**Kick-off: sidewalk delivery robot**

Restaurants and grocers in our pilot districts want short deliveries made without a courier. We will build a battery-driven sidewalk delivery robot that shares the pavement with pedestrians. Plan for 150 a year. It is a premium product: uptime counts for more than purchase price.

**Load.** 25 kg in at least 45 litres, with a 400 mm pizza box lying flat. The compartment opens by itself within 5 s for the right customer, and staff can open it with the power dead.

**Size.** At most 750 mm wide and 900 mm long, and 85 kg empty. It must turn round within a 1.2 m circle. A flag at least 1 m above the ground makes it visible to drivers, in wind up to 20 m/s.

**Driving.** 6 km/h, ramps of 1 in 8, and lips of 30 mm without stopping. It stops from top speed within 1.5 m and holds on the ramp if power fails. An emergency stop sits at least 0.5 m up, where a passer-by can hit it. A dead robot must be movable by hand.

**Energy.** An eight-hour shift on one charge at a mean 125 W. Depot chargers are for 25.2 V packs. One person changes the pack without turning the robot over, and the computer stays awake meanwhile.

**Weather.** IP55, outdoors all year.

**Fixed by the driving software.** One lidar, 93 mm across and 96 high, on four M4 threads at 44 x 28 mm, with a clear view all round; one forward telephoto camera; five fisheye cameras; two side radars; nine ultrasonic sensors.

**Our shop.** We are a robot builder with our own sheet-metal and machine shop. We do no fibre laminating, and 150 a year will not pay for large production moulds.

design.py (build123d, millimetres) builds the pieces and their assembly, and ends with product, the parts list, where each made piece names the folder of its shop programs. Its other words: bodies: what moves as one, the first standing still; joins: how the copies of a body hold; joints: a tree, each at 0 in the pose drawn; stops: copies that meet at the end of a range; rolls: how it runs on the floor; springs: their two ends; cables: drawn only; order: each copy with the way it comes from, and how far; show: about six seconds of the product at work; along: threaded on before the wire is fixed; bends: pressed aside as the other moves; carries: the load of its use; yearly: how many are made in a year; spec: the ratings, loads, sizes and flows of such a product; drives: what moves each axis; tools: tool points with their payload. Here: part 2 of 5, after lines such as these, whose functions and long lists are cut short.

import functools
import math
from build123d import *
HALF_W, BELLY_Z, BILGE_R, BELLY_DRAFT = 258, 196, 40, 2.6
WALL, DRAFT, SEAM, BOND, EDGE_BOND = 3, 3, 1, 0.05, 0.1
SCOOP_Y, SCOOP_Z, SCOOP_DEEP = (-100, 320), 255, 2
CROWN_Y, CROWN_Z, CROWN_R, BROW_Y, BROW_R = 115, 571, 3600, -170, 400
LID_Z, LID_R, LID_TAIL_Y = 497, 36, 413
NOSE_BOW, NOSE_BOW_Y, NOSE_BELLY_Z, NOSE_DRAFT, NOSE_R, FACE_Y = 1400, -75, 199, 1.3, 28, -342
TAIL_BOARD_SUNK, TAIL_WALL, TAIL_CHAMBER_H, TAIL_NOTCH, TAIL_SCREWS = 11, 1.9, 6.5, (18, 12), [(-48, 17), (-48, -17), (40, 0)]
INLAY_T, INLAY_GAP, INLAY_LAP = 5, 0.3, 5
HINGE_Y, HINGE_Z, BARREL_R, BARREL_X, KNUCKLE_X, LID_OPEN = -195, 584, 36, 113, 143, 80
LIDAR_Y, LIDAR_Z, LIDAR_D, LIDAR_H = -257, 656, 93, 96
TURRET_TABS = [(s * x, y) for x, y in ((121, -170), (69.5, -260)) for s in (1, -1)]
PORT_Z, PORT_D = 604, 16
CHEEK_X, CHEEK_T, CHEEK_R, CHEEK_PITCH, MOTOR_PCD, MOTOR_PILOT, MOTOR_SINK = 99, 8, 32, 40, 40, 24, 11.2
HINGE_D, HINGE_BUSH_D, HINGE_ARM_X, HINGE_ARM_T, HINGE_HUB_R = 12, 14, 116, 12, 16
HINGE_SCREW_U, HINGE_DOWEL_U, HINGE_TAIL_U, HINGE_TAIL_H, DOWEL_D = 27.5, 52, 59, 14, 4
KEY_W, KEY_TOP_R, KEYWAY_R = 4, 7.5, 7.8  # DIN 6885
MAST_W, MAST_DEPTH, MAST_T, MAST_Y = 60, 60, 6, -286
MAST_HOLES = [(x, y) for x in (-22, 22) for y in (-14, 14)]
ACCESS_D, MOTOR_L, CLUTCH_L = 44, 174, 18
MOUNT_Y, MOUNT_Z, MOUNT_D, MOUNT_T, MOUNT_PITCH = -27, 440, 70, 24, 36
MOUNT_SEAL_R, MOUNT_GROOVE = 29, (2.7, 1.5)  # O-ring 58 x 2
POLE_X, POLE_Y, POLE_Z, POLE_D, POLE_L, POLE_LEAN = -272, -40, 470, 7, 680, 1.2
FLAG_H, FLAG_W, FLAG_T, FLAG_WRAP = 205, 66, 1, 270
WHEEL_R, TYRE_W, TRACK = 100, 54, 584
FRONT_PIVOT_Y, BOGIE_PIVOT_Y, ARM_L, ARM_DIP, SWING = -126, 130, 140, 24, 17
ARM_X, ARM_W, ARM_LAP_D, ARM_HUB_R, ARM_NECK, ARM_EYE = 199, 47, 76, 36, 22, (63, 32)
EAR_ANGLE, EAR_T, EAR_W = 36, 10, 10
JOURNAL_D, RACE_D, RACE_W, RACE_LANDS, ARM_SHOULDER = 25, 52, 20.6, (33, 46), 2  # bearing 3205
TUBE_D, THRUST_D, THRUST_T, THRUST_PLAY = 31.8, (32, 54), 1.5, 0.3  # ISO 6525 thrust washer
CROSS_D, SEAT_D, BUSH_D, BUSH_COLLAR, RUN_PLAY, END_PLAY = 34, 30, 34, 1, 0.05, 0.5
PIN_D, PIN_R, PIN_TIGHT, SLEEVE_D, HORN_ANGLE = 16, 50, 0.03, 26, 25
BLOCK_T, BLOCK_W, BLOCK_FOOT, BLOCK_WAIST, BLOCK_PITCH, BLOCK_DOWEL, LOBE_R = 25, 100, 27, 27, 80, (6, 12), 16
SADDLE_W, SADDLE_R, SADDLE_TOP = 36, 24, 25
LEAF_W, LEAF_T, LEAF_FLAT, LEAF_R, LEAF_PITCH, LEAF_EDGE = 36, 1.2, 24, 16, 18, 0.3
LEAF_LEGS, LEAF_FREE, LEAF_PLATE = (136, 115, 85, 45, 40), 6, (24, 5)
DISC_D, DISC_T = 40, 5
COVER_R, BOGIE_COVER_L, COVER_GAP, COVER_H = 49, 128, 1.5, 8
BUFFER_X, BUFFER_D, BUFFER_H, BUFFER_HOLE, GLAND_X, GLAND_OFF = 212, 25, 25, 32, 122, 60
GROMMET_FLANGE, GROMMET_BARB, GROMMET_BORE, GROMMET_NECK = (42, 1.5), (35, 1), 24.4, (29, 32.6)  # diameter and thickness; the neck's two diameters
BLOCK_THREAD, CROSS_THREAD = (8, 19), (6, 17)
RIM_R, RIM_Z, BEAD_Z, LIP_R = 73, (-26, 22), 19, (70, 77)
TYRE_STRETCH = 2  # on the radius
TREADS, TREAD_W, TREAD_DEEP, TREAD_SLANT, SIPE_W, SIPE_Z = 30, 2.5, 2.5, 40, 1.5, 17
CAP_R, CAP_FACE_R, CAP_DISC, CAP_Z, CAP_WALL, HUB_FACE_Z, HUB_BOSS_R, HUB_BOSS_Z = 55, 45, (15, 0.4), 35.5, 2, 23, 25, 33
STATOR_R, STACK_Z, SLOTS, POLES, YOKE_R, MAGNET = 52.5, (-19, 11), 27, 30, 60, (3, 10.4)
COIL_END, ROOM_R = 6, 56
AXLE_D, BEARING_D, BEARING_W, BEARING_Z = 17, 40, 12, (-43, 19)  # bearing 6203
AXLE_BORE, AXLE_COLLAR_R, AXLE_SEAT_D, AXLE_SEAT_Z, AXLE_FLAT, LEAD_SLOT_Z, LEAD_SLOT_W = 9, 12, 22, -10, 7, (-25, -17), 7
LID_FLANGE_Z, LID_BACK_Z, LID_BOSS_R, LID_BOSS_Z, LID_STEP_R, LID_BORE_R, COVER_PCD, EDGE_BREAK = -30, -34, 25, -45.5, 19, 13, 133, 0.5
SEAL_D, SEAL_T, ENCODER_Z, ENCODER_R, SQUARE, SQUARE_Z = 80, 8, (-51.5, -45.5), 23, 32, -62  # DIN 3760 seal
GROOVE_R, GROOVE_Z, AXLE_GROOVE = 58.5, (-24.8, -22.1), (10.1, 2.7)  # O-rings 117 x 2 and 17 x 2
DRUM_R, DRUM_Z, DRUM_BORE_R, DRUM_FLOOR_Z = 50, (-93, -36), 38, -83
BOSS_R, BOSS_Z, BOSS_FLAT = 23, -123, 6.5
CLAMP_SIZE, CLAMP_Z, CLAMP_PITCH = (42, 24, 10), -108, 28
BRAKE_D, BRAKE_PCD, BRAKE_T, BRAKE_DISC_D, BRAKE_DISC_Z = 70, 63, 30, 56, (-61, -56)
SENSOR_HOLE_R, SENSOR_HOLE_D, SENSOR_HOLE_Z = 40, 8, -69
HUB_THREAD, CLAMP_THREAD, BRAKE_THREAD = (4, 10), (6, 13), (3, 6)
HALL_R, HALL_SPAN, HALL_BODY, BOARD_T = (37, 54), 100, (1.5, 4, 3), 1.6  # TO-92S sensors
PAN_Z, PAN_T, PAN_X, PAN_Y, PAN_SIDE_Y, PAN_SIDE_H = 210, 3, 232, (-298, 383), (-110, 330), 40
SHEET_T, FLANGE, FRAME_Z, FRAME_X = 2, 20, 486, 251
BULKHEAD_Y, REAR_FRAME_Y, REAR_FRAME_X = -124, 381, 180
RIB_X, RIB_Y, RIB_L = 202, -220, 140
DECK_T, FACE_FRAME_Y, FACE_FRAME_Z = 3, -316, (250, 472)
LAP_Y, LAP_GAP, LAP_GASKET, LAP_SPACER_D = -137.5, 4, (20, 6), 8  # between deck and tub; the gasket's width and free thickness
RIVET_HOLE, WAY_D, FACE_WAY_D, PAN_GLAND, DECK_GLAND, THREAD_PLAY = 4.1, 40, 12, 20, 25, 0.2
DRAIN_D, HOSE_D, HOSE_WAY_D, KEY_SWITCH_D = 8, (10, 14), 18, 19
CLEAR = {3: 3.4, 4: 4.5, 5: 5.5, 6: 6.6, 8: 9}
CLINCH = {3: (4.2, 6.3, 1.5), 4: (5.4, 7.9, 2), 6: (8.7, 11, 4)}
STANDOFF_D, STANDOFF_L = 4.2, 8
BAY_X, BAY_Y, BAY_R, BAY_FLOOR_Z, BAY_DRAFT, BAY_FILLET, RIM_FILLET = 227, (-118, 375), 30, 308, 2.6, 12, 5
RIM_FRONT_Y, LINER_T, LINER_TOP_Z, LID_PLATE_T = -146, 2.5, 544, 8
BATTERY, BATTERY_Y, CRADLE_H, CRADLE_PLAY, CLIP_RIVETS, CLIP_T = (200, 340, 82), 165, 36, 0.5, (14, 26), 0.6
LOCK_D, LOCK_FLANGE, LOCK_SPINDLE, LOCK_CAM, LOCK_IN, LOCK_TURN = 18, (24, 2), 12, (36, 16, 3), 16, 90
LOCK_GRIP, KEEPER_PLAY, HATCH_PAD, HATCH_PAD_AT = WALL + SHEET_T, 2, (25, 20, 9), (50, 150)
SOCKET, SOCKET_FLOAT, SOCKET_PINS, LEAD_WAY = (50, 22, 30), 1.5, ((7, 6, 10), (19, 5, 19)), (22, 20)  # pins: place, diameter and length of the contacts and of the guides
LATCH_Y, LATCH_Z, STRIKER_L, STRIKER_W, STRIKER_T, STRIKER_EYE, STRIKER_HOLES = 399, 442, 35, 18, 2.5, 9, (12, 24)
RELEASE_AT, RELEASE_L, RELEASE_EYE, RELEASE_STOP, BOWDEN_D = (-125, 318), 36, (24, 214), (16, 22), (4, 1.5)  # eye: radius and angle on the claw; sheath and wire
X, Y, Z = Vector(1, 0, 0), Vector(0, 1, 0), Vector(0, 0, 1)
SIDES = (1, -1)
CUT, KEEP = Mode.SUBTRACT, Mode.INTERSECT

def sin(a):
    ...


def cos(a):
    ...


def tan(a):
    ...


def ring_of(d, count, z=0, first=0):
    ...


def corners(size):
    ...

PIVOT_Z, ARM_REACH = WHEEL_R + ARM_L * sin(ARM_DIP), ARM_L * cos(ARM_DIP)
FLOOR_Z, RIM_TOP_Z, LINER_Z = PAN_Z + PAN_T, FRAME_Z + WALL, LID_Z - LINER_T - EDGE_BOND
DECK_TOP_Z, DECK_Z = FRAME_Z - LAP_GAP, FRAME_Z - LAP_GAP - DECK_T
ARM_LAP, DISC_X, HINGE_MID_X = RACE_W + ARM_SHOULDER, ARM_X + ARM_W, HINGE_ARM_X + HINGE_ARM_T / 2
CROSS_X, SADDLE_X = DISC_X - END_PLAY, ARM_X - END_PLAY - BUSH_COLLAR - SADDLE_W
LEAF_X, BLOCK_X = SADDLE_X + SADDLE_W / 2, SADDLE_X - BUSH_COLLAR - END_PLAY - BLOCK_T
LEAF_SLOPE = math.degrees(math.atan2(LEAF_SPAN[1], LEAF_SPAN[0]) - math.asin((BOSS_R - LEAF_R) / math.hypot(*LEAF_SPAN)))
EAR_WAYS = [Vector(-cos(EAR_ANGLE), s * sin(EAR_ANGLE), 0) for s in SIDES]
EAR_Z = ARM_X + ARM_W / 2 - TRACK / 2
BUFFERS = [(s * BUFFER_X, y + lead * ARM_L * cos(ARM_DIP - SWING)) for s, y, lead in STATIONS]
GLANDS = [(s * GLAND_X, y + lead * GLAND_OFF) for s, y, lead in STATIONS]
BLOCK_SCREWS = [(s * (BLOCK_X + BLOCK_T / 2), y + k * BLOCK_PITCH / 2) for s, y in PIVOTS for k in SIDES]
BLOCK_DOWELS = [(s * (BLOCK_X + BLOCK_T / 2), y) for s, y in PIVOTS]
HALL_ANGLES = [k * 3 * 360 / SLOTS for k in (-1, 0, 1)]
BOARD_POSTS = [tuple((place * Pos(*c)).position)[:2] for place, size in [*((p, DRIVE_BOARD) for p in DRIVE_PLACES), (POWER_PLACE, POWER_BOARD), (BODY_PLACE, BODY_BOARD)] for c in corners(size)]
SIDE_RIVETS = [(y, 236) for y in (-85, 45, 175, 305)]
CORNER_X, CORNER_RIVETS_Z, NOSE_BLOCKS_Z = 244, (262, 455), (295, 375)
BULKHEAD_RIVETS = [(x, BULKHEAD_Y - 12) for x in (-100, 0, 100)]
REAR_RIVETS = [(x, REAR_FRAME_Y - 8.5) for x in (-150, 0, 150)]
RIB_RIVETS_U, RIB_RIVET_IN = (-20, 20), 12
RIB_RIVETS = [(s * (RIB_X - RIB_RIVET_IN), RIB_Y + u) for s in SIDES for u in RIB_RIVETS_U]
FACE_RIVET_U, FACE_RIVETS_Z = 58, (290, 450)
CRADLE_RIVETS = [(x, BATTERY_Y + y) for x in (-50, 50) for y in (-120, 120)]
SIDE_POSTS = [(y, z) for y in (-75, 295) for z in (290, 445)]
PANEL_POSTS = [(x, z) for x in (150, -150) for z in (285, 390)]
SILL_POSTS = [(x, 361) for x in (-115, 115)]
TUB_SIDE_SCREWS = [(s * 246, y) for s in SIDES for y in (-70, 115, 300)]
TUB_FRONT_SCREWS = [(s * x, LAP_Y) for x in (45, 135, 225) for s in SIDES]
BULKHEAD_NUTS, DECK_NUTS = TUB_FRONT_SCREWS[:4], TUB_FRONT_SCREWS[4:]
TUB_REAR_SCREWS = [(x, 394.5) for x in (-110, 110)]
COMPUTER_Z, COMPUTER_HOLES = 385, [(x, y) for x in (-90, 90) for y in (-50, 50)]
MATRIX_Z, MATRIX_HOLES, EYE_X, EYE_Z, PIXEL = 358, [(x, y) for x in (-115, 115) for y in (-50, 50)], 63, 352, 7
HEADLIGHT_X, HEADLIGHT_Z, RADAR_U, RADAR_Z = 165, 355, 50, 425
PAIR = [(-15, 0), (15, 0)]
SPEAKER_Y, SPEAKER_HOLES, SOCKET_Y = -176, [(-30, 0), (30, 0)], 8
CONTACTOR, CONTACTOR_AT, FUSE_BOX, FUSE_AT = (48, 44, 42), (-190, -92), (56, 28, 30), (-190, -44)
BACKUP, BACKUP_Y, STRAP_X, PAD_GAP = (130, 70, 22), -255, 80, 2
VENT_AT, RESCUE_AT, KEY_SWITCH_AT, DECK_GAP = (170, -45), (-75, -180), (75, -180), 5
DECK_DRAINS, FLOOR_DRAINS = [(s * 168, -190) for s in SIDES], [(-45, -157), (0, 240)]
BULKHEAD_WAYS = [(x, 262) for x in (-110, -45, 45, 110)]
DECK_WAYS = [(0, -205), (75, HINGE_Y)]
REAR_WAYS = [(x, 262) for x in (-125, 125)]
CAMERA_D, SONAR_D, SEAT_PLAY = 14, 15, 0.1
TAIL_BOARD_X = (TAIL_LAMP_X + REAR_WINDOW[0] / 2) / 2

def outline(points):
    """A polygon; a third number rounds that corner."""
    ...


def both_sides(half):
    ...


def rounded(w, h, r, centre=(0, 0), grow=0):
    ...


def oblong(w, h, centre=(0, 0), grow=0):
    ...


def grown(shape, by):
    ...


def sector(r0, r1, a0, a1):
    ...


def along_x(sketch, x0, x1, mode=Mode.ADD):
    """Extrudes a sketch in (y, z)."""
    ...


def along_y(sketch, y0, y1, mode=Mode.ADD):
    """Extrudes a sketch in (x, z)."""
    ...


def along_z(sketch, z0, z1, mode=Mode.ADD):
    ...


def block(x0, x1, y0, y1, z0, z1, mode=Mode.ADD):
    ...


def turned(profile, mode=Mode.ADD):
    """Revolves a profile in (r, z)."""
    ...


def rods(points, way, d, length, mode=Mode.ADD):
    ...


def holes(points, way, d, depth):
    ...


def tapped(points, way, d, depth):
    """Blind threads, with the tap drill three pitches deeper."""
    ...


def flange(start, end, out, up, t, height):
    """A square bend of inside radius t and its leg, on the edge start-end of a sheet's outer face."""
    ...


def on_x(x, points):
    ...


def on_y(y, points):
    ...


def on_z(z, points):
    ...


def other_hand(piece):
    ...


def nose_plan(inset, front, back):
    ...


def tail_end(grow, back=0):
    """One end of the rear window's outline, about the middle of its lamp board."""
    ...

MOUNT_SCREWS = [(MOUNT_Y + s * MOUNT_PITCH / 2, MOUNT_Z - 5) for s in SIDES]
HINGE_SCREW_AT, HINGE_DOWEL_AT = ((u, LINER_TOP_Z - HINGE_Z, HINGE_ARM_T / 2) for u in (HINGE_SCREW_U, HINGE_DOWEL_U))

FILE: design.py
def make_hinge_arm():
    top = LINER_TOP_Z - HINGE_Z
    with BuildPart() as part:
        rods([(0, 0, 0)], Z, 2 * HINGE_HUB_R, HINGE_ARM_T)
        along_z(outline([(15, 0), (15, top, 3), (HINGE_TAIL_U, top), (HINGE_TAIL_U, top - HINGE_TAIL_H, 3), (-2, top - HINGE_TAIL_H, 12), (-6, 0)]), 0, HINGE_ARM_T)
        holes([(0, 0, 0)], Z, HINGE_D, HINGE_ARM_T)
        block(0, KEYWAY_R, -KEY_W / 2, KEY_W / 2, 0, HINGE_ARM_T, CUT)
        holes([(0, 0, HINGE_ARM_T / 2)], Y, 6, HINGE_HUB_R)
        holes([HINGE_DOWEL_AT], -Y, DOWEL_D - PIN_TIGHT, HINGE_TAIL_H)
        holes([HINGE_SCREW_AT], -Y, CLEAR[6], HINGE_TAIL_H)
    return part.part


HINGE_PIN_L, HINGE_PIN_R, HINGE_PIN_BORE = HINGE_ARM_X + HINGE_ARM_T - CHEEK_X, (HINGE_D - RUN_PLAY) / 2, 6
HINGE_PIN_OUT = [(HINGE_PIN_R - 0.5, HINGE_PIN_L), (HINGE_PIN_R, HINGE_PIN_L - 0.5), (HINGE_PIN_R, -1.2), (9, -1.2), (9, -4)]


def make_hinge_pin():  # hollow for the stop button's cable
    with BuildPart() as part:
        turned([*HINGE_PIN_OUT, (HINGE_PIN_BORE / 2, -4), (HINGE_PIN_BORE / 2, HINGE_PIN_L)])
    return part.part


def make_sensor_bracket():
    spots = [(x, LIDAR_Y + y) for x, y in MAST_HOLES]
    with BuildPart() as part:
        block(-MAST_W / 2, MAST_W / 2, MAST_Y, MAST_Y + MAST_DEPTH, DECK_TOP_Z, LIDAR_Z)
        block(-MAST_W / 2, MAST_W / 2, MAST_Y + MAST_T, MAST_Y + MAST_DEPTH, DECK_TOP_Z + MAST_T, LIDAR_Z - MAST_T, CUT)
        holes(on_z(DECK_TOP_Z, spots), Z, 4, MAST_T)
        holes(on_z(LIDAR_Z, spots), -Z, CLEAR[4], MAST_T)
        holes([(0, MAST_Y, PORT_Z)], Y, PORT_D + 1, MAST_T)
        holes([(x, MAST_Y, PORT_Z) for x, _ in PAIR], Y, CLEAR[4], MAST_T)
    return part.part


LID_PLATE_SCREWS, LID_PLATE_DOWELS = ([(s * HINGE_MID_X, HINGE_Y + u) for s in SIDES] for u in (HINGE_SCREW_U, HINGE_DOWEL_U))


def make_lid_plate():  # screwed from under the hinge arms, where no key gets while the lid is shut
    front = HINGE_Y + 19
    with BuildPart() as part:
        half = [(140, 60, 20), (140, front, 4), (BARREL_X + 1.5, front, 2), (BARREL_X + 1.5, -148, 4), (75, -120, 10), (95, 25, 15)]
        along_z(outline(both_sides(half)), 0, LID_PLATE_T)
        holes(on_z(0, LID_PLATE_SCREWS), Z, 6, LID_PLATE_T)
        holes(on_z(0, LID_PLATE_DOWELS), Z, DOWEL_D + 2 * SEAT_PLAY, LID_PLATE_T)
    return part.part


def make_striker_plate():
    with BuildPart() as part:
        along_z(rounded(140, 14, 3), 0, SHEET_T)
        holes([(x, 0, 0) for x in STRIKER_HOLES], Z, CLINCH[3][0], SHEET_T)
    return part.part


def make_stop_post():  # leads a blow on the stop button into the liner
    height = CROWN_Z - WALL - LINER_TOP_Z - 0.15
    with BuildPart() as part:
        along_z(sector(ACCESS_D / 2 + 4, ACCESS_D / 2 + 7, -70, 250), 0, height)
    return part.part


def make_striker():
    t, w = STRIKER_T, STRIKER_W / 2
    with BuildPart() as part:
        block(1.5 * t, STRIKER_HOLES[1] + 6, -w, w, -t, 0)
        flange((1.5 * t, -w, 0), (1.5 * t, w, 0), -X, -Z, t, STRIKER_L)
        along_x(rounded(STRIKER_EYE, STRIKER_EYE, 1.5, (0, 10 - STRIKER_L)), -t, t, CUT)
        for x in STRIKER_HOLES:
            along_z(oblong(CLEAR[3] + 2, CLEAR[3], (x, 0)), -t, 0, CUT)
    return part.part


# ---- Flag
POLE_PLACE = Location((POLE_X, POLE_Y, POLE_Z), (-POLE_LEAN, 0, 0))


def make_flag_mount():
    with BuildPart(mode=Mode.PRIVATE) as stalk:
        turned([(0, -15), (8, -15), (8, 4), (11.5, 16, 10), (11, 36, 20), (6.5, 56, 20), (6, 76), (0, 76)])
    with BuildPart() as part:
        rods([(-HALF_W, MOUNT_Y, MOUNT_Z)], -X, MOUNT_D, MOUNT_T)
        fillet(part.faces().sort_by(Axis.X)[0].edges(), 4)
        add(POLE_PLACE * stalk.part)
        holes([POLE_PLACE.position], POLE_PLACE.z_axis.direction, POLE_D + SEAT_PLAY, 80)
        holes(on_x(-HALF_W, MOUNT_SCREWS), -X, 6, 11)
        along_x(rounded(22, 40, 8, (MOUNT_Y, MOUNT_Z - 6)), -HALF_W - MOUNT_T + WALL, -HALF_W, CUT)
        with BuildSketch(Plane.YZ.offset(-HALF_W)), Locations((MOUNT_Y, MOUNT_Z)):
            Circle(MOUNT_SEAL_R + MOUNT_GROOVE[0])
            Circle(MOUNT_SEAL_R, mode=CUT)
        extrude(amount=-MOUNT_GROOVE[1], mode=CUT)
    return part.part


def make_flag_plate():
    with BuildPart() as part:
        along_z(rounded(56, 60, 8), 0, SHEET_T)
        holes([(s * MOUNT_PITCH / 2, 0, 0) for s in SIDES], Z, CLEAR[5], SHEET_T)
    return part.part


def make_flag():
    r = POLE_D / 2 + BOND
    with BuildPart() as part:
        along_x(outline([(0, 0), (14, 0, 10), (FLAG_W - 6, 50, 30), (FLAG_W, FLAG_H, 40), (0, FLAG_H)]), -r - FLAG_T, -r)
        along_z(sector(r, r + FLAG_T, 180, 180 + FLAG_WRAP), 0, FLAG_H)
    return part.part


# ---- Frame
def make_pan():
    flat = PAN_X - 2 * PAN_T
    with BuildPart() as part:
        half = [(200, PAN_Y[0], 10), (221, -273, 10), (221, PAN_SIDE_Y[0]), (flat, PAN_SIDE_Y[0]), (flat, PAN_SIDE_Y[1]), (222, PAN_SIDE_Y[1]), (222, 345, 10), (185, PAN_Y[1], 10)]
        along_z(outline(both_sides(half)), PAN_Z, FLOOR_Z)
        for s in SIDES:
            flange((s * flat, PAN_SIDE_Y[0], PAN_Z), (s * flat, PAN_SIDE_Y[1], PAN_Z), X * s, Z, PAN_T, PAN_SIDE_H)
        holes(on_x(-PAN_X, SIDE_RIVETS), X, RIVET_HOLE, 2 * PAN_X)
        grille = [(x, SPEAKER_Y + y) for x, y, _ in [(0, 0, 0), *ring_of(20, 6)]]
        for d, spots in ((RIVET_HOLE, BULKHEAD_RIVETS + REAR_RIVETS + RIB_RIVETS + CRADLE_RIVETS), (CLEAR[8], BLOCK_SCREWS), (CLINCH[6][0], BUFFERS), (PAN_GLAND + THREAD_PLAY, GLANDS), (STANDOFF_D, BOARD_POSTS),
                         (CLEAR[5], SILL_POSTS), (CLEAR[4], PAN_UNIT_SCREWS + SOCKET_SCREWS), (CLINCH[4][0], STRAP_SCREWS), (5, grille), (12 + THREAD_PLAY, [VENT_AT, RESCUE_AT]),
                         (KEY_SWITCH_D + THREAD_PLAY, [KEY_SWITCH_AT, RELEASE_AT]), (BLOCK_DOWEL[0] + 2 * SEAT_PLAY, BLOCK_DOWELS), (HOSE_WAY_D, DECK_DRAINS), (DRAIN_D, FLOOR_DRAINS)):
            holes(on_z(PAN_Z, spots), Z, d, PAN_T)
    return part.part


PAN_UNIT_SCREWS = [(x, SPEAKER_Y) for x, _ in SPEAKER_HOLES] + [(u + x, v) for u, v in (CONTACTOR_AT, FUSE_AT) for x, _ in PAIR]
SOCKET_SCREWS = [(x, SOCKET_Y) for x, _ in PAIR]
STRAP_SCREWS = [(s * STRAP_X, BACKUP_Y) for s in SIDES]


@functools.cache
def make_left_frame():
    t = SHEET_T
    front, top, back = BULKHEAD_Y + 2 * t, FRAME_Z - 2 * t, PAN_SIDE_Y[1]
    with BuildPart() as part:
        along_x(outline([(front + 4, 222), (back, 222, 5), (back, top), (front + 6, top), (front + 6, top - 6), (front, top - 6), (front, 250), (front + 4, 250)]), PAN_X, PAN_X + t)
        flange((PAN_X, front + 6, top), (PAN_X, back, top), Z, X, t, FLANGE + 1)
        flange((PAN_X, front, 250), (PAN_X, front, top - 6), -Y, X, t, FLANGE)
        for y in (25, 195):
            along_x(rounded(140, 170, 25, (y, 362)), PAN_X, PAN_X + t, CUT)
        holes(on_x(PAN_X, SIDE_RIVETS), X, RIVET_HOLE, t)
        holes(on_x(PAN_X, SIDE_POSTS), X, CLEAR[5], t)
        holes([(CORNER_X, BULKHEAD_Y, z) for z in CORNER_RIVETS_Z], Y, RIVET_HOLE, t)
        holes([(CORNER_X, BULKHEAD_Y, z) for z in NOSE_BLOCKS_Z], Y, CLEAR[5], t)
        holes(on_z(FRAME_Z, TUB_SIDE_SCREWS[:3]), -Z, CLINCH[4][0], t)
    return part.part


def make_right_frame():
    return other_hand(make_left_frame())


def make_bulkhead():
    t, y = SHEET_T, BULKHEAD_Y
    low, top = FLOOR_Z + 2 * t, DECK_Z - 2 * t
    with BuildPart() as part:
        half = [(140, low), (140, low + 6), (228, low + 6, 5), (FRAME_X, 246, 5), (FRAME_X, top - 3, 3), (175, top - 3), (175, top)]
        along_y(outline(both_sides(half)), y - t, y)
        flange((-140, y, low), (140, y, low), -Z, -Y, t, FLANGE)
        flange((-175, y, top), (175, y, top), Z, -Y, t, FLANGE + 2)
        for s in SIDES:
            along_y(rounded(80, 150, 20, (s * 170, 375)), y - t, y, CUT)
        holes([(s * CORNER_X, y, z) for s in SIDES for z in CORNER_RIVETS_Z], -Y, RIVET_HOLE, t)
        holes([(s * CORNER_X, y, z) for s in SIDES for z in NOSE_BLOCKS_Z], -Y, CLEAR[5], t)
        holes([(u, y, COMPUTER_Z + v) for u, v in COMPUTER_HOLES], -Y, CLEAR[4], t)
        holes(on_y(y, BULKHEAD_WAYS), -Y, WAY_D, t)
        holes(on_z(FLOOR_Z, BULKHEAD_RIVETS), Z, RIVET_HOLE, t)
        holes(on_z(DECK_Z, BULKHEAD_NUTS), -Z, CLINCH[4][0], t)
    return part.part


LATCH_SCREWS = [(x, LATCH_Z - 12) for x, _ in PAIR]


def make_rear_frame():
    t, y, w = SHEET_T, REAR_FRAME_Y, REAR_FRAME_X
    low, top = FLOOR_Z + 2 * t, FRAME_Z - 2 * t
    with BuildPart() as part:
        along_y(outline(both_sides([(w, low), (w, top), (25, top), (25, top - 4)])), y, y + t)
        flange((-w, y + t, low), (w, y + t, low), -Z, -Y, t, FLANGE - 3)
        for s in SIDES:
            flange((s * 25, y, top), (s * w, y, top), Z, Y, t, FLANGE)
            along_y(rounded(90, 150, 20, (s * 85, 380)), y, y + t, CUT)
        holes(on_y(y, PANEL_POSTS), Y, CLEAR[5], t)
        holes(on_y(y, LATCH_SCREWS), Y, CLEAR[4], t)
        holes(on_y(y, REAR_WAYS), Y, WAY_D, t)
        holes(on_z(FLOOR_Z, REAR_RIVETS), Z, RIVET_HOLE, t)
        holes(on_z(FRAME_Z, TUB_REAR_SCREWS), -Z, CLINCH[4][0], t)
    return part.part


def make_nose_rib():
    t, half = SHEET_T, RIB_L / 2
    low, top = FLOOR_Z + 2 * t, DECK_Z - 2 * t
    with BuildPart() as part:
        block(-t, 0, -half, half, low, top)
        flange((0, -half, low), (0, half, low), -Z, -X, t, FLANGE)
        flange((0, -half, top), (0, half, top), Z, -X, t, FLANGE)
        along_x(rounded(90, 150, 20, (0, 315)), -t, 0, CUT)
        holes([(-RIB_RIVET_IN, u, FLOOR_Z) for u in RIB_RIVETS_U], Z, RIVET_HOLE, DECK_Z - FLOOR_Z)
        holes([(0, s * FACE_RIVET_U, z) for s in SIDES for z in FACE_RIVETS_Z], -X, RIVET_HOLE, t)
        holes([(0, s * RADAR_U, RADAR_Z + v) for s in SIDES for v, _ in PAIR], -X, CLEAR[4], t)
    return part.part


FACE_SCREWS = [(u, MATRIX_Z + v) for u, v in MATRIX_HOLES] + [(s * HEADLIGHT_X, HEADLIGHT_Z + v) for s in SIDES for v, _ in PAIR]


def make_face_frame():
    t, y, w = SHEET_T, FACE_FRAME_Y, RIB_X - SHEET_T
    with BuildPart() as part:
        block(-w, w, y, y + t, *FACE_FRAME_Z)
        for s in SIDES:
            flange((s * w, y, FACE_FRAME_Z[0]), (s * w, y, FACE_FRAME_Z[1]), X * s, Y, t, 48)
        holes([(-HALF_W, RIB_Y - FACE_RIVET_U, z) for z in FACE_RIVETS_Z], X, RIVET_HOLE, 2 * HALF_W)
        holes(on_y(y, FACE_SCREWS), Y, CLEAR[4], t)
        holes(on_y(y, [(0, MATRIX_Z), *((s * HEADLIGHT_X, HEADLIGHT_Z) for s in SIDES)]), Y, FACE_WAY_D, t)
    return part.part


CHEEK_SCREWS = [(s * (CHEEK_X + CHEEK_T / 2), HINGE_Y + k * CHEEK_PITCH / 2) for s in SIDES for k in SIDES]
MAST_SCREWS = [(x, LIDAR_Y + y) for x, y in MAST_HOLES]


def deck_plan(inset):
    with BuildSketch(mode=Mode.PRIVATE) as sketch:
        add(nose_plan(inset, FACE_Y + inset, BULKHEAD_Y))
        fillet(sketch.vertices().group_by(Axis.Y)[0], LID_R - inset)
    return sketch.sketch


def make_deck():
    with BuildPart() as part:
        along_z(deck_plan(WALL + DECK_GAP), DECK_Z, DECK_TOP_Z)
        for d, spots in ((RIVET_HOLE, RIB_RIVETS), (CLEAR[4], CHEEK_SCREWS + MAST_SCREWS + BULKHEAD_NUTS), (CLINCH[4][0], TURRET_TABS + DECK_NUTS), (DECK_GLAND + THREAD_PLAY, DECK_WAYS), (8, ANTENNAS), (DRAIN_D, DECK_DRAINS)):
            holes(on_z(DECK_Z, spots), Z, d, DECK_T)
    return part.part


ANTENNAS = [(s * x, -262) for s in SIDES for x in (165, 105)]


def make_deck_gasket():
    """Seals the tub's rim to the deck from one side window to the other; spacers set its squeeze to a third. Drawn free."""
    with BuildPart() as part:
        along_z(nose_plan(INLAY_T - SPONGE_BITE, LAP_Y - LAP_GASKET[0] / 2, LAP_Y + LAP_GASKET[0] / 2), 0, LAP_GASKET[1])
        holes(on_z(0, TUB_FRONT_SCREWS), Z, LAP_SPACER_D, LAP_GASKET[1])
    return part.part


def make_battery_cradle():
    """Its walls rise to carry the floor of the tub. The hatch's cams turn under the flanges of the end walls, and so hold the battery down."""
    t, cam_side = SHEET_T, LOCK_CAM[1] / 2
    wall = BAY_FLOOR_Z - WALL - FLOOR_Z - 2 * t
    w, l = BATTERY[0] / 2 + CRADLE_PLAY - t, BATTERY[1] / 2 + CRADLE_PLAY - t
    with BuildPart() as part:
        along_z(outline(both_sides([(w - 20, -l), (w - 20, 20 - l, 4), (w, 20 - l), (w, l - 20), (w - 20, l - 20, 4), (w - 20, l)])), 0, t)
        for s in SIDES:
            flange((s * w, 20 - l, 0), (s * w, l - 20, 0), X * s, Z, t, wall)
            for k in SIDES:
                flange((s * (w + t), k * 20, wall), (s * (w + t), k * (l - 20), wall), Z, X * s, t, FLANGE - 2)
            flange((20 - w, s * l, 0), (w - 20, s * l, 0), Y * s, Z, t, wall)
            flange((20 - w, s * (l + t), wall), (w - 20, s * (l + t), wall), Z, Y * s, t, FLANGE - 2)
            block(s * (cam_side + KEEPER_PLAY), s * (cam_side - LOCK_CAM[0] - KEEPER_PLAY), s * l, s * (l + 3 * t + 0.5), wall - 2 * t, wall + 2 * t, CUT)
        along_x(rounded(40, wall, 3, (0, CRADLE_H + wall / 2)), -HALF_W, HALF_W, CUT)
        along_z(rounded(110, 200, 20), 0, t, CUT)
        holes([(x, y - BATTERY_Y, 0) for x, y in CRADLE_RIVETS], Z, RIVET_HOLE, t)
        holes([(x, y - BATTERY_Y, 0) for x, y in SOCKET_SCREWS], Z, CLEAR[4], t)
        holes([(-HALF_W, 0, z) for z in CLIP_RIVETS], X, RIVET_HOLE, 2 * HALF_W)
        holes([(0, -l, LEAD_WAY[1])], -Y, LEAD_WAY[0], 2 * t)
    return part.part


def make_backup_strap():
    t, h = SHEET_T, BACKUP[2] + PAD_GAP + SHEET_T
    w, l = (size / 2 + CRADLE_PLAY - t for size in BACKUP[:2])
    with BuildPart() as part:
        along_z(outline(both_sides([(15, -l), (15, -15, 4), (w, -15), (w, 15), (15, 15, 4), (15, l)])), h - t, h)
        for s in SIDES:
            flange((-15, s * l, h), (15, s * l, h), Y * s, -Z, t, 12)
            flange((s * w, -15, h), (s * w, 15, h), X * s, -Z, t, h - 2 * t)
            flange((s * (w + t), -15, 2 * t), (s * (w + t), 15, 2 * t), -Z, X * s, t, FLANGE + 3)
        holes([(s * STRAP_X, 0, 0) for s in SIDES], Z, CLEAR[4], t)
    return part.part


# ---- Suspension
BLOCK_FEET = [(s * BLOCK_PITCH / 2, PAN_Z - PIVOT_Z, BLOCK_T / 2) for s in SIDES]
BLOCK_DOWEL_AT = (0, PAN_Z - PIVOT_Z, BLOCK_T / 2)


def lead_in(part, d):
    chamfer([e for e in part.edges().filter_by(GeomType.CIRCLE) if abs(e.radius - d / 2) < 0.005], 0.5)


def block_outline():
    top = PAN_Z - PIVOT_Z
    return outline(both_sides([(BLOCK_W / 2, top), (BLOCK_W / 2, top - BLOCK_FOOT, 4), (BLOCK_WAIST, top - BLOCK_FOOT, 10), (BLOCK_WAIST, -SEAT_D / 2, 20), (LOBE_R, -PIN_R - LOBE_R, LOBE_R)]))


def make_shaft_block():
    with BuildPart() as part:
        along_z(block_outline(), 0, BLOCK_T)
        holes([(0, 0, 0)], Z, SEAT_D, BLOCK_T)
        holes([(0, -PIN_R, 0)], Z, PIN_D + SEAT_PLAY, BLOCK_T)
        lead_in(part, SEAT_D)
        lead_in(part, PIN_D + SEAT_PLAY)
        holes([(0, 0, BLOCK_T / 2)], X, 8, BLOCK_WAIST)
        holes([BLOCK_DOWEL_AT], -Y, BLOCK_DOWEL[0] - PIN_TIGHT, PAN_Z - PIVOT_Z)
        tapped(BLOCK_FEET, -Y, *BLOCK_THREAD)
    return part.part


JOURNAL_R, SEAT_R = (JOURNAL_D - 0.01) / 2, (SEAT_D - RUN_PLAY) / 2  # h6 under the clamped inner rings
CROSS_END = [(JOURNAL_R - 0.5, CROSS_X), (JOURNAL_R, CROSS_X - 1), (JOURNAL_R, ARM_X), (SEAT_R - 0.3, ARM_X), (SEAT_R, ARM_X - 0.5), (SEAT_R, BLOCK_X), (CROSS_D / 2, BLOCK_X)]


def make_cross_shaft():
    with BuildPart() as part:
        turned([(0, CROSS_X), *CROSS_END, *((r, -z) for r, z in reversed(CROSS_END)), (0, -CROSS_X)])
        for s in SIDES:
            tapped([(0, 0, s * CROSS_X)], Z * -s, *CROSS_THREAD)
    return part.part

SADDLE_SCREWS = [(0, SADDLE_TOP, (SADDLE_W + s * LEAF_PITCH) / 2) for s in SIDES]


def saddle_outline():
    return outline(both_sides([(SADDLE_R, SADDLE_TOP, 3), (SADDLE_R, -SEAT_D / 2, 20), (LOBE_R, -PIN_R - LOBE_R, LOBE_R)]))


def make_saddle():
    with BuildPart() as part:
        along_z(saddle_outline(), 0, SADDLE_W)
        holes([(0, 0, 0)], Z, BUSH_D, SADDLE_W)
        holes([(0, -PIN_R, 0)], Z, PIN_D - PIN_TIGHT, SADDLE_W)
        lead_in(part, BUSH_D)
        lead_in(part, PIN_D - PIN_TIGHT)
        holes(SADDLE_SCREWS, -Y, 5, SADDLE_TOP)
    return part.part


def on_leaf(leg, rise):
    r = LEAF_R + rise
    return LEAF_FLAT + r * sin(LEAF_SLOPE) + leg * cos(LEAF_SLOPE), r * cos(LEAF_SLOPE) - LEAF_R - leg * sin(LEAF_SLOPE)


def leaf_blank(layer, legs):
    """A leaf as it lies under the empty robot: two legs on a bogie, one at the front"""
    low, top = layer * LEAF_T, (layer + 1) * LEAF_T
    under, over = ([(LEAF_FLAT + (LEAF_R + rise) * tan(LEAF_SLOPE / 2), rise, LEAF_R + rise), on_leaf(LEAF_LEGS[layer], rise)] for rise in (low, top))
    half = under + over[::-1]
    with BuildPart() as part:
        along_y(outline(both_sides(half) if legs == 2 else half + [(-LEAF_FLAT, top), (-LEAF_FLAT, low)]), -LEAF_W / 2, LEAF_W / 2)
        holes([(0, s * LEAF_PITCH / 2, low) for s in SIDES], Z, CLEAR[5], LEAF_T)
    return part.part


def make_leaf(layer, legs):
    with BuildPart() as part:
        add(leaf_blank(layer, legs))
        flanks = part.faces().sort_by(Axis.Y)
        chamfer(flanks[0].edges() + flanks[-1].edges(), LEAF_EDGE)
    return part.part


def make_leaf_plate():
    with BuildPart() as part:
        along_z(rounded(LEAF_PLATE[0], LEAF_W, 3), 0, LEAF_PLATE[1])
        holes([(0, s * LEAF_PITCH / 2, 0) for s in SIDES], Z, CLEAR[5], LEAF_PLATE[1])
    return part.part


RACE_SEAT_D, NOTCH_R = RACE_D - 0.03, PIN_R - ARM_HUB_R  # N7
NOTCH_ANGLE = 90 - ARM_DIP - SWING + math.degrees((NOTCH_R - SLEEVE_D / 2) / PIN_R)


def arm_outline():
    """At full droop one of the two horns lies against the sleeve on the stop pin."""
    centre, way = Vector(ARM_L, 0), EAR_WAYS[0]
    across = Vector(way.Y, -way.X)
    seat, notch = centre + way * (DRUM_R + EAR_T), Vector(cos(NOTCH_ANGLE), sin(NOTCH_ANGLE))
    root, tip = seat - across * ((seat.Y - ARM_NECK) / across.Y), seat + across * EAR_W
    horn = notch * PIN_R + notch.rotate(Axis.Z, HORN_ANGLE - 90) * NOTCH_R
    with BuildSketch(mode=Mode.PRIVATE) as sketch:
        with BuildLine():
            RadiusArc(notch * ARM_HUB_R, horn, -NOTCH_R)
            Polyline(horn, root, tip, tip - way * 2 * EAR_T, centre)
            mirror(about=Plane.XZ)
            CenterArc((0, 0), ARM_HUB_R, NOTCH_ANGLE, 360 - 2 * NOTCH_ANGLE)
        make_face()
        for corner, r in ((horn, 2), (root, 11), (tip, 2)):
            fillet([v for v in sketch.vertices() if abs(v.X - corner.X) < 0.01], r)
        with Locations(centre):
            Circle(DRUM_R, mode=CUT)
    return sketch.sketch


def make_arm():
    with BuildPart() as part:
        along_z(arm_outline(), 0, ARM_W)
        holes([(0, 0, ARM_LAP)], Z, ARM_LAP_D, ARM_W)
        turned([(0, 0), (RACE_SEAT_D / 2 + 0.5, 0), (RACE_SEAT_D / 2, 0.5), (RACE_SEAT_D / 2, RACE_W), (RACE_LANDS[1] / 2, RACE_W), (RACE_LANDS[1] / 2, ARM_LAP), (0, ARM_LAP)], CUT)
        holes([(ARM_EYE[0], 0, 0)], Z, ARM_EYE[1], ARM_W)
        for way in EAR_WAYS:
            holes([(ARM_L, 0, ARM_W / 2)], way, CLEAR[8], DRUM_R + EAR_T)
    return part.part


SPACER_L, RING_L, TUBE_BORE = ARM_W - RACE_W, ARM_W - 2 * RACE_W, JOURNAL_D + SEAT_PLAY
SPACER_BACK = [(TUBE_D / 2, 0), (TUBE_D / 2, ARM_LAP - 3), (THRUST_D[1] / 2, ARM_LAP - 3)]
SPACER_FRONT = [(TUBE_D / 2, SPACER_L), (TUBE_D / 2, ARM_LAP), (THRUST_D[1] / 2, ARM_LAP)]


def tube_bore(length):
    return [(TUBE_BORE / 2 + 0.5, 0), (TUBE_BORE / 2, 0.5), (TUBE_BORE / 2, length)]


def make_arm_spacer():  # takes the place of the second arm on a front pivot
    with BuildPart() as part:
        turned(SPACER_BACK + SPACER_FRONT[::-1] + tube_bore(SPACER_L)[::-1])
    return part.part


def make_bogie_spacer():  # between the inner rings of a bogie's two bearings
    with BuildPart() as part:
        turned([(TUBE_D / 2, 0), (TUBE_D / 2, RING_L)] + tube_bore(RING_L)[::-1])
    return part.part


DISC_OUT, DISC_SINK = [(DISC_D / 2 - 0.5, DISC_T), (DISC_D / 2, DISC_T - 0.5), (DISC_D / 2, 0)], 13.44


def make_end_disc():
    with BuildPart() as part:
        turned([*DISC_OUT, (0, 0), (0, DISC_T)])
        with Locations((0, 0, DISC_T)):
            CounterSinkHole(CLEAR[6] / 2, DISC_SINK / 2, counter_sink_angle=90)
    return part.part


def make_pivot_cover(length=2 * COVER_R):
    with BuildPart() as part:
        along_z(oblong(length, 2 * COVER_R), COVER_GAP, COVER_H)
        fillet(part.edges().group_by(Axis.Z)[-1], 4)
        along_z(oblong(length, 2 * COVER_R, grow=-2.5), 0, DISC_T, CUT)
        rods([(0, 0, COVER_GAP)], Z, DISC_D + 5, DISC_T)
        holes([(0, 0, 0)], Z, DISC_D + SEAT_PLAY, DISC_T)
        holes([(0, 0, 0)], Z, 5, COVER_H)  # for the end screw's key
    return part.part


def make_bogie_cover():
    return make_pivot_cover(BOGIE_COVER_L)


# ---- Motor wheel
CARRIER_BACK = [(BOSS_R - 1, BOSS_Z), (BOSS_R, BOSS_Z + 1), (BOSS_R, DRUM_Z[0]), (DRUM_R - 1, DRUM_Z[0]), (DRUM_R, DRUM_Z[0] + 1)]
CARRIER_OUT = [(DRUM_R - 1, DRUM_Z[1]), (DRUM_R, DRUM_Z[1] - 1)]
CARRIER_IN = [(SEAL_D / 2 + 0.5, DRUM_Z[1]), (SEAL_D / 2, DRUM_Z[1] - 1), (SEAL_D / 2, DRUM_Z[1] - SEAL_T), (DRUM_BORE_R, DRUM_Z[1] - SEAL_T), (DRUM_BORE_R, DRUM_FLOOR_Z),
              (AXLE_GROOVE[0], DRUM_FLOOR_Z), (AXLE_GROOVE[0], DRUM_FLOOR_Z - AXLE_GROOVE[1]), (AXLE_D / 2 + 0.3, DRUM_FLOOR_Z - AXLE_GROOVE[1]), (AXLE_D / 2, DRUM_FLOOR_Z - AXLE_GROOVE[1] - 0.3)]
CLAMP_SCREWS = [(BOSS_FLAT, s * CLAMP_PITCH / 2, CLAMP_Z) for s in SIDES]
BRAKE_SCREWS = ring_of(BRAKE_PCD, 3, DRUM_FLOOR_Z)


def make_carrier():
    with BuildPart() as part:
        turned(CARRIER_BACK + CARRIER_OUT[::-1] + CARRIER_IN + [(AXLE_D / 2, BOSS_Z)])
        block(BOSS_FLAT, DRUM_R, -DRUM_R, DRUM_R, BOSS_Z, DRUM_Z[0], CUT)
        tapped(CLAMP_SCREWS, -X, *CLAMP_THREAD)
        tapped(BRAKE_SCREWS, -Z, *BRAKE_THREAD)
        holes([(-SENSOR_HOLE_R, 0, DRUM_Z[0])], Z, SENSOR_HOLE_D, SENSOR_HOLE_Z - DRUM_Z[0])
        with Locations((-SENSOR_HOLE_R, 0, SENSOR_HOLE_Z)):
            Cone(SENSOR_HOLE_D / 2, 0, SENSOR_HOLE_D / 2 / tan(59), align=(Align.CENTER, Align.CENTER, Align.MIN), mode=CUT)
        for way in EAR_WAYS:
            holes([(0, 0, EAR_Z)], way, 8, DRUM_R)
    return part.part


AXLE_END_Z, AXLE_SHOULDER_Z, AXLE_TIGHT = BEARING_Z[1] + BEARING_W, BEARING_Z[0] + BEARING_W, 0.04
AXLE_LONG = [(AXLE_D / 2 - 0.5, BOSS_Z), (AXLE_D / 2 - 0.02, BOSS_Z + 1), (AXLE_D / 2 - 0.02, BEARING_Z[0] - 2), (AXLE_D / 2, BEARING_Z[0] - 1), (AXLE_D / 2, AXLE_SHOULDER_Z), (AXLE_COLLAR_R, AXLE_SHOULDER_Z), (AXLE_COLLAR_R, AXLE_SEAT_Z)]
AXLE_SHORT = [(AXLE_D / 2 - 0.5, AXLE_END_Z), (AXLE_D / 2, AXLE_END_Z - 1), (AXLE_D / 2, BEARING_Z[1]), (AXLE_SEAT_D / 2 - 0.5, BEARING_Z[1]), ((AXLE_SEAT_D + AXLE_TIGHT) / 2, BEARING_Z[1] - 1), ((AXLE_SEAT_D + AXLE_TIGHT) / 2, AXLE_SEAT_Z)]
AXLE_FLAT_Z = (CLAMP_Z - CLAMP_SIZE[1] / 2 - 0.1, CLAMP_Z + CLAMP_SIZE[1] / 2 + 0.1)
AXLE_BORE_TIP = LEAD_SLOT_Z[1] + AXLE_BORE / 2 / tan(70)


def lead_slot():
    return Pos(0, sum(LEAD_SLOT_Z) / 2) * Rot(0, 0, 90) * oblong(LEAD_SLOT_Z[1] - LEAD_SLOT_Z[0] + LEAD_SLOT_W, LEAD_SLOT_W)


def make_axle():
    r = AXLE_BORE / 2
    with BuildPart() as part:
        turned(AXLE_LONG + AXLE_SHORT[::-1] + [(0, AXLE_END_Z), (0, AXLE_BORE_TIP), (r, LEAD_SLOT_Z[1]), (r, BOSS_Z)])
        block(AXLE_FLAT, AXLE_D, -AXLE_D, AXLE_D, *AXLE_FLAT_Z, CUT)
        along_x(lead_slot(), 0, AXLE_D, CUT)
    return part.part


SLEEVE_BORE_R = (AXLE_D + SEAT_PLAY) / 2
SLEEVE_OUT = [(AXLE_COLLAR_R - 0.5, BEARING_Z[0]), (AXLE_COLLAR_R, BEARING_Z[0] - 0.5), (AXLE_COLLAR_R, DRUM_FLOOR_Z)]


def make_axle_sleeve():  # the wheel's stop against the carrier's floor
    with BuildPart() as part:
        turned(SLEEVE_OUT + [(SLEEVE_BORE_R, DRUM_FLOOR_Z), (SLEEVE_BORE_R, BEARING_Z[0])])
    return part.part


def make_axle_clamp():
    with BuildPart() as part:
        along_z(rounded(*CLAMP_SIZE[:2], 3), 0, CLAMP_SIZE[2])
        holes([(s * CLAMP_PITCH / 2, 0, 0) for s in SIDES], Z, CLEAR[6], CLAMP_SIZE[2])
    return part.part


BEARING_SEAT_R, BEARING_FLOAT = (BEARING_D - 0.02) / 2, 0.1  # N7
HUB_RIM = [(RIM_R - 1, RIM_Z[0]), (RIM_R, RIM_Z[0] + 3), (RIM_R, BEAD_Z), (LIP_R[1], BEAD_Z)]
HUB_FACE = [(HUB_BOSS_R - 1, HUB_BOSS_Z), (HUB_BOSS_R, HUB_BOSS_Z - 1), (HUB_BOSS_R, HUB_FACE_Z), (LIP_R[0] - 1, HUB_FACE_Z), (LIP_R[0], RIM_Z[1]), (LIP_R[1], RIM_Z[1])]
HUB_IN = [(YOKE_R + 0.6, RIM_Z[0]), (YOKE_R, RIM_Z[0] + 1), (YOKE_R, STACK_Z[1]), (ROOM_R, STACK_Z[1]), (ROOM_R, BEARING_Z[1]), (BEARING_SEAT_R + 0.5, BEARING_Z[1]), (BEARING_SEAT_R, BEARING_Z[1] + 0.5),
          (BEARING_SEAT_R, AXLE_END_Z + BEARING_FLOAT), (17, AXLE_END_Z + BEARING_FLOAT), (17, HUB_BOSS_Z)]


def make_hub():
    with BuildPart() as part:
        turned(HUB_RIM + HUB_FACE[::-1] + HUB_IN[::-1])
        tapped(ring_of(COVER_PCD, 6, RIM_Z[0]), Z, *HUB_THREAD)
    return part.part


COVER_BACK = [(LID_STEP_R - 1, SQUARE_Z), (LID_STEP_R, SQUARE_Z + 1), (LID_STEP_R, LID_BOSS_Z), (LID_BOSS_R - 0.7, LID_BOSS_Z), (LID_BOSS_R, LID_BOSS_Z + 1.5), (LID_BOSS_R, LID_BACK_Z),
              (YOKE_R - 3, LID_BACK_Z), (YOKE_R + 1, LID_FLANGE_Z), (LIP_R[1] - EDGE_BREAK, LID_FLANGE_Z), (LIP_R[1], LID_FLANGE_Z + EDGE_BREAK)]
COVER_SPIGOT = [(YOKE_R - 0.6, STACK_Z[0] - 1), (YOKE_R - 0.06, STACK_Z[0] - 1.6), (YOKE_R - 0.06, RIM_Z[0]), (LIP_R[1] - EDGE_BREAK, RIM_Z[0]), (LIP_R[1], RIM_Z[0] - EDGE_BREAK)]
COVER_IN = [(ROOM_R, STACK_Z[0] - 1), (ROOM_R, AXLE_SHOULDER_Z), (BEARING_SEAT_R + 0.5, AXLE_SHOULDER_Z), (BEARING_SEAT_R, AXLE_SHOULDER_Z - 0.5), (BEARING_SEAT_R, BEARING_Z[0]),
            (16.5, BEARING_Z[0]), (LID_BORE_R, BEARING_Z[0] - 1.5), (LID_BORE_R, SQUARE_Z)]


def drive_square(grow=0):
    return rounded(SQUARE, SQUARE, 3, grow=grow)


def make_motor_cover():
    with BuildPart() as part:
        turned(COVER_BACK + COVER_SPIGOT[::-1] + COVER_IN)
        turned([(GROOVE_R, GROOVE_Z[0]), (YOKE_R, GROOVE_Z[0]), (YOKE_R, GROOVE_Z[1]), (GROOVE_R, GROOVE_Z[1])], CUT)
        along_z(drive_square(LID_STEP_R) - drive_square(), SQUARE_Z, ENCODER_Z[0], CUT)
        holes(ring_of(COVER_PCD, 6, LID_FLANGE_Z), Z, CLEAR[4], RIM_Z[0] - LID_FLANGE_Z)
    return part.part


def tyre_section(inset):
    """With its bore as moulded; it is stretched onto the rim, between the hub's lip and the cover's flange."""
    w, crown = TYRE_W / 2 - inset, WHEEL_R - inset
    outer, inner = ([(RIM_R - TYRE_STRETCH, bead), (LIP_R[1] + 0.5, bead), (LIP_R[1] + 2, s * w, 1.5), (crown - 2, s * w, 16 - inset)] for s, bead in zip(SIDES, (BEAD_Z, RIM_Z[0] + inset)))
    return outer + [(crown, 0)] + inner[::-1]


def make_tyre():
    with BuildPart(mode=Mode.PRIVATE) as groove:
        for turn, width, start in ((0, TREAD_W, 2), (180 / TREADS, SIPE_W, SIPE_Z)):
            with Locations(Rot(0, 0, turn) * Location((WHEEL_R - 5, 0, TYRE_W / 2 + start), (0, 0, TREAD_SLANT))):
                Box(20, width, TYRE_W)
        turned(tyre_section(TREAD_DEEP), CUT)
    with BuildPart() as part:
        turned(tyre_section(0))
        with PolarLocations(0, TREADS):
            add([groove.part, groove.part.mirror(Plane.XY).rotate(Axis.Z, 180 / TREADS)], mode=CUT)
    return part.part


CAP_OUT = [(CAP_R, HUB_FACE_Z), (CAP_FACE_R, CAP_Z, 3), (CAP_DISC[0] + 0.5, CAP_Z), (CAP_DISC[0], CAP_Z - CAP_DISC[1]), (0, CAP_Z - CAP_DISC[1])]
CAP_IN = [(0, CAP_Z - CAP_WALL), (HUB_BOSS_R + BOND, CAP_Z - CAP_WALL), (HUB_BOSS_R + 0.15, HUB_FACE_Z + 4), (HUB_BOSS_R + 1.3, HUB_FACE_Z + 4), (HUB_BOSS_R + 1.5, CAP_Z - CAP_WALL),
          (CAP_FACE_R - 0.9, CAP_Z - CAP_WALL, 1), (CAP_R - CAP_WALL, HUB_FACE_Z)]


def make_hub_cap():
    with BuildPart() as part:
        turned(CAP_OUT + CAP_IN)
    return part.part


# ---- Circuit boards
def make_hall_board():
    with BuildPart() as part:
        along_z(sector(*HALL_R, -HALL_SPAN / 2, HALL_SPAN / 2), 0, BOARD_T)
    return part.part


def make_tail_board():
    """Its notch clears the sonar and the plug."""
    with BuildPart() as part:
        along_z(tail_end(2, 2), 0, BOARD_T)
        along_z(rounded(2 * TAIL_BOARD_X, 2 * TAIL_NOTCH[1], 3, (TAIL_NOTCH[0] - TAIL_BOARD_X, 0)), 0, BOARD_T, CUT)
        holes(on_z(0, TAIL_SCREWS), Z, 3.2, BOARD_T)
    return part.part


def make_board(size):
    with BuildPart() as part:
        block(-size[0] / 2, size[0] / 2, -size[1] / 2, size[1] / 2, 0, BOARD_T)
        holes(on_z(0, corners(size)), Z, 3.2, BOARD_T)
    return part.part


# ---- Standard parts
BUTTON_HEADS = {3: (5.7, 1.65, 2), 4: (7.6, 2.2, 2.5), 5: (9.5, 2.75, 3), 6: (10.5, 3.3, 4), 8: (14, 4.4, 5)}  # ISO 7380
CAP_HEADS = {3: (5.5, 3, 2.5), 6: (10, 6, 5), 8: (13, 8, 6)}  # ISO 4762


def hexagon(across):
    return outline([p[:2] for p in ring_of(across / cos(30), 6)])


def screw(d, length, head, key):
    with BuildPart() as part:
        turned([(0, -length), (0.38 * d, -length), (d / 2, 0.12 * d - length), *head, (0, head[-1][1])])
        along_z(hexagon(key), head[-1][1] - 0.35 * d, head[-1][1], CUT)
    return part.part


@functools.cache
def make_button_screw(d, length):
    across, high, key = BUTTON_HEADS[d]
    return screw(d, length, [(d / 2, 0), (across / 2, 0), (across / 2, 0.2 * high), (0.41 * across, 0.65 * high), (0.27 * across, high)], key)


@functools.cache
def make_cap_screw(d, length):
    across, high, key = CAP_HEADS[d]
    return screw(d, length, [(d / 2, 0), (across / 2, 0), (across / 2, high)], key)


@functools.cache
def make_sunk_screw(d, length):
    return screw(d, length, [(d / 2, -0.62 * d), (1.12 * d, 0)], BUTTON_HEADS[d][2])


@functools.cache
def make_set_screw(d, length):
    return screw(d, length, [(d / 2, 0)], d / 2)


@functools.cache
def make_tapping_screw():
    return screw(2.9, 9.5, [(1.45, 0), (2.75, 0), (2.75, 1.4), (1.8, 2.4)], 2)


@functools.cache
def make_rivet(grip):
    with BuildPart() as part:
        turned([(0, 2.4), (2, 1.9), (3.5, 0), (2, 0), (2, -grip), (3.5, -grip), (2, -grip - 1.9), (0, -grip - 2.4)])
    return part.part


@functools.cache
def make_ring(bore, outside, z0, z1):
    with BuildPart() as part:
        turned([(bore / 2, z0), (outside / 2, z0), (outside / 2, z1), (bore / 2, z1)])
    return part.part


@functools.cache
def make_pin(d, length, lead_in=0.8):
    with BuildPart() as part:
        rods([(0, 0, 0)], Z, d, length)
        chamfer(part.edges().filter_by(GeomType.CIRCLE), lead_in)
    return part.part


@functools.cache
def make_nut(d, across, high):
    with BuildPart() as part:
        along_z(hexagon(across), 0, high)
        holes([(0, 0, 0)], Z, d, high)
    return part.part


@functools.cache
def make_clinch_nut(d):
    shank, body, high = CLINCH[d]
    with BuildPart() as part:
        turned([(d / 2, -0.9), (shank / 2, -0.9), (shank / 2, 0), (body / 2, 0), (body / 2, high), (d / 2, high)])
    return part.part


@functools.cache
def make_bush(bore, outside, collar, length):
    with BuildPart() as part:
        turned([(bore / 2, -BUSH_COLLAR), (collar / 2, -BUSH_COLLAR), (collar / 2, 0), (outside / 2, 0), (outside / 2, length - BUSH_COLLAR), (bore / 2, length - BUSH_COLLAR)])
    return part.part


@functools.cache
def make_outer_race():  # with its balls and the two seals, which lie below the faces
    seal, land = RACE_LANDS[0] / 2 + 0.02, RACE_LANDS[1] / 2
    with BuildPart() as part:
        turned([(seal, 0.6), (land, 0.6), (land, 0), (RACE_D / 2, 0, 1), (RACE_D / 2, RACE_W, 1), (land, RACE_W), (land, RACE_W - 0.6), (seal, RACE_W - 0.6)])
    return part.part


@functools.cache
def make_o_ring(inner_r, cord=2):
    with BuildPart() as part:
        Torus(inner_r + cord / 2, cord / 2)
    return part.part


GLAND_THREAD, GLAND_H, GLAND_NUT_H = 10, 22, 6


@functools.cache
def make_gland(d):
    r = d / 2
    with BuildPart() as part:
        turned([(0, -GLAND_THREAD), (r, -GLAND_THREAD), (r, 0), (r + 2.5, 0), (r + 2.5, GLAND_H - 3), (r, GLAND_H), (0, GLAND_H)])
        along_z(hexagon(d + 6), 0, 5)
        holes([(0, 0, -GLAND_THREAD)], Z, 11, GLAND_THREAD + GLAND_H)
    return part.part


@functools.cache
def make_grommet(hole, t, collar=1.5):
    r = hole / 2
    with BuildPart() as part:
        turned([(r - 2, -2), (r + 1, -2), (r + 1, 0), (r, 0), (r, t), (r + 3, t), (r + 3, t + collar), (r - 2, t + collar)])
    return part.part


@functools.cache
def make_buffer_grommet(body, x, y):
    """Drawn as it lies round the bilge. Its neck is squeezed in the shell's hole, and its membrane is stretched round the buffer."""
    with BuildPart() as part:
        for bore, d, outer, inner in ((GROMMET_BORE, GROMMET_FLANGE[0], -GROMMET_FLANGE[1], 0), (*GROMMET_NECK, 0, WALL), (GROMMET_NECK[0], GROMMET_BARB[0], WALL, WALL + GROMMET_BARB[1])):
            with BuildPart():
                add(make_ring(bore, d, WHEEL_R, SCOOP_Z))
                add(Pos(-x, -y) * body(outer), mode=KEEP)
                add(Pos(-x, -y) * body(inner), mode=CUT)
    return part.part


@functools.cache
def make_lead_grommet():
    with BuildPart() as part:
        along_x(lead_slot() - grown(lead_slot(), -0.6), AXLE_BORE / 2 + 1, AXLE_COLLAR_R)
    return part.part


@functools.cache
def make_bonded_insert(length, foot):
    with BuildPart() as part:
        turned([(2.5, 0), (5, 0), (5, length - 1.5), (foot / 2, length - 1.5), (foot / 2, length), (0, length), (0, 9.5), (2.5, 9.5)])
    return part.part


@functools.cache
def make_buffer():
    with BuildPart() as part:
        turned([(0, -BUFFER_H), (BUFFER_D / 2, -BUFFER_H, 2), (BUFFER_D / 2, 0), (3, 0), (3, 10), (0, 10)])
    return part.part


UNIT_THREAD = 9
TOOTH_R, TOOTH_W, COIL_W = (36, 50), 4.5, 8.2
HALL_AT_R, HALL_SUNK = STATOR_R - HALL_BODY[0] / 2 - 0.1, 2
HALL_PLACES = [Rot(0, 0, angle) * Pos(HALL_AT_R, 0, STACK_Z[0]) for angle in HALL_ANGLES]


@functools.cache
def make_stator_core():
    with BuildPart() as part:
        with BuildSketch(Plane.XY.offset(STACK_Z[0])):
            Circle(TOOTH_R[0])
            Circle(30, mode=CUT)
            with PolarLocations(sum(TOOTH_R) / 2, SLOTS, 180 / SLOTS):
                Rectangle(TOOTH_R[1] - TOOTH_R[0] + 2, TOOTH_W)
            with PolarLocations(0, SLOTS, 180 / SLOTS):
                add(sector(TOOTH_R[1] + 0.5, STATOR_R, -5.5, 5.5))
        extrude(amount=STACK_Z[1] - STACK_Z[0])
        turned([(AXLE_SEAT_D / 2, AXLE_SEAT_Z), (16, AXLE_SEAT_Z), (16, -2), (31, -2), (31, 2), (16, 2), (16, 12), (AXLE_SEAT_D / 2, 12)])
        holes(ring_of(46, 6, -2), Z, 11, 4)
        with Locations(*HALL_PLACES):
            Box(HALL_BODY[0] + 0.2, HALL_BODY[1] + 0.2, 2 * (HALL_SUNK + HALL_BODY[2]) + 0.2, mode=CUT)
    return part.part


@functools.cache
def make_stator_winding():
    middle, long = sum(STACK_Z) / 2, STACK_Z[1] - STACK_Z[0]
    with BuildPart(mode=Mode.PRIVATE) as coil:
        along_x(rounded(COIL_W, long + 2 * COIL_END, 2, (0, middle)), TOOTH_R[0] + 0.5, TOOTH_R[1])
        block(*TOOTH_R, -TOOTH_W / 2, TOOTH_W / 2, *STACK_Z, CUT)
    with BuildPart() as part:
        add(make_ring(2 * TOOTH_R[0] - 4, 2 * TOOTH_R[0] + 3, STACK_Z[1] + 1, STACK_Z[1] + 3.5))
        with PolarLocations(0, SLOTS, 180 / SLOTS):
            add(coil.part)
    return part.part


@functools.cache
def make_hall_sensor():
    """Its body lies in a notch between two tooth tips and faces the magnets; its legs reach the board."""
    t, w, h = HALL_BODY
    with BuildPart() as part:
        block(-t / 2, t / 2, -w / 2, w / 2, HALL_SUNK, HALL_SUNK + h)
        for y in (-1.27, 0, 1.27):
            block(-0.2, 0.2, y - 0.2, y + 0.2, -COIL_END, HALL_SUNK)
    return part.part


@functools.cache
def make_magnet_ring():
    with BuildPart() as part:
        with BuildSketch(Plane.XY.offset(STACK_Z[0])):
            Circle(YOKE_R - 0.03)
            Circle(ROOM_R, mode=CUT)
            with PolarLocations(ROOM_R - MAGNET[0] / 2 + 0.25, POLES):
                Rectangle(MAGNET[0] + 0.5, MAGNET[1])
        extrude(amount=STACK_Z[1] - STACK_Z[0])
    return part.part


@functools.cache
def make_encoder_head():
    with BuildPart() as part:
        along_z(sector(ENCODER_R + 0.5, DRUM_BORE_R - BOND, 160, 200), *ENCODER_Z)
    return part.part
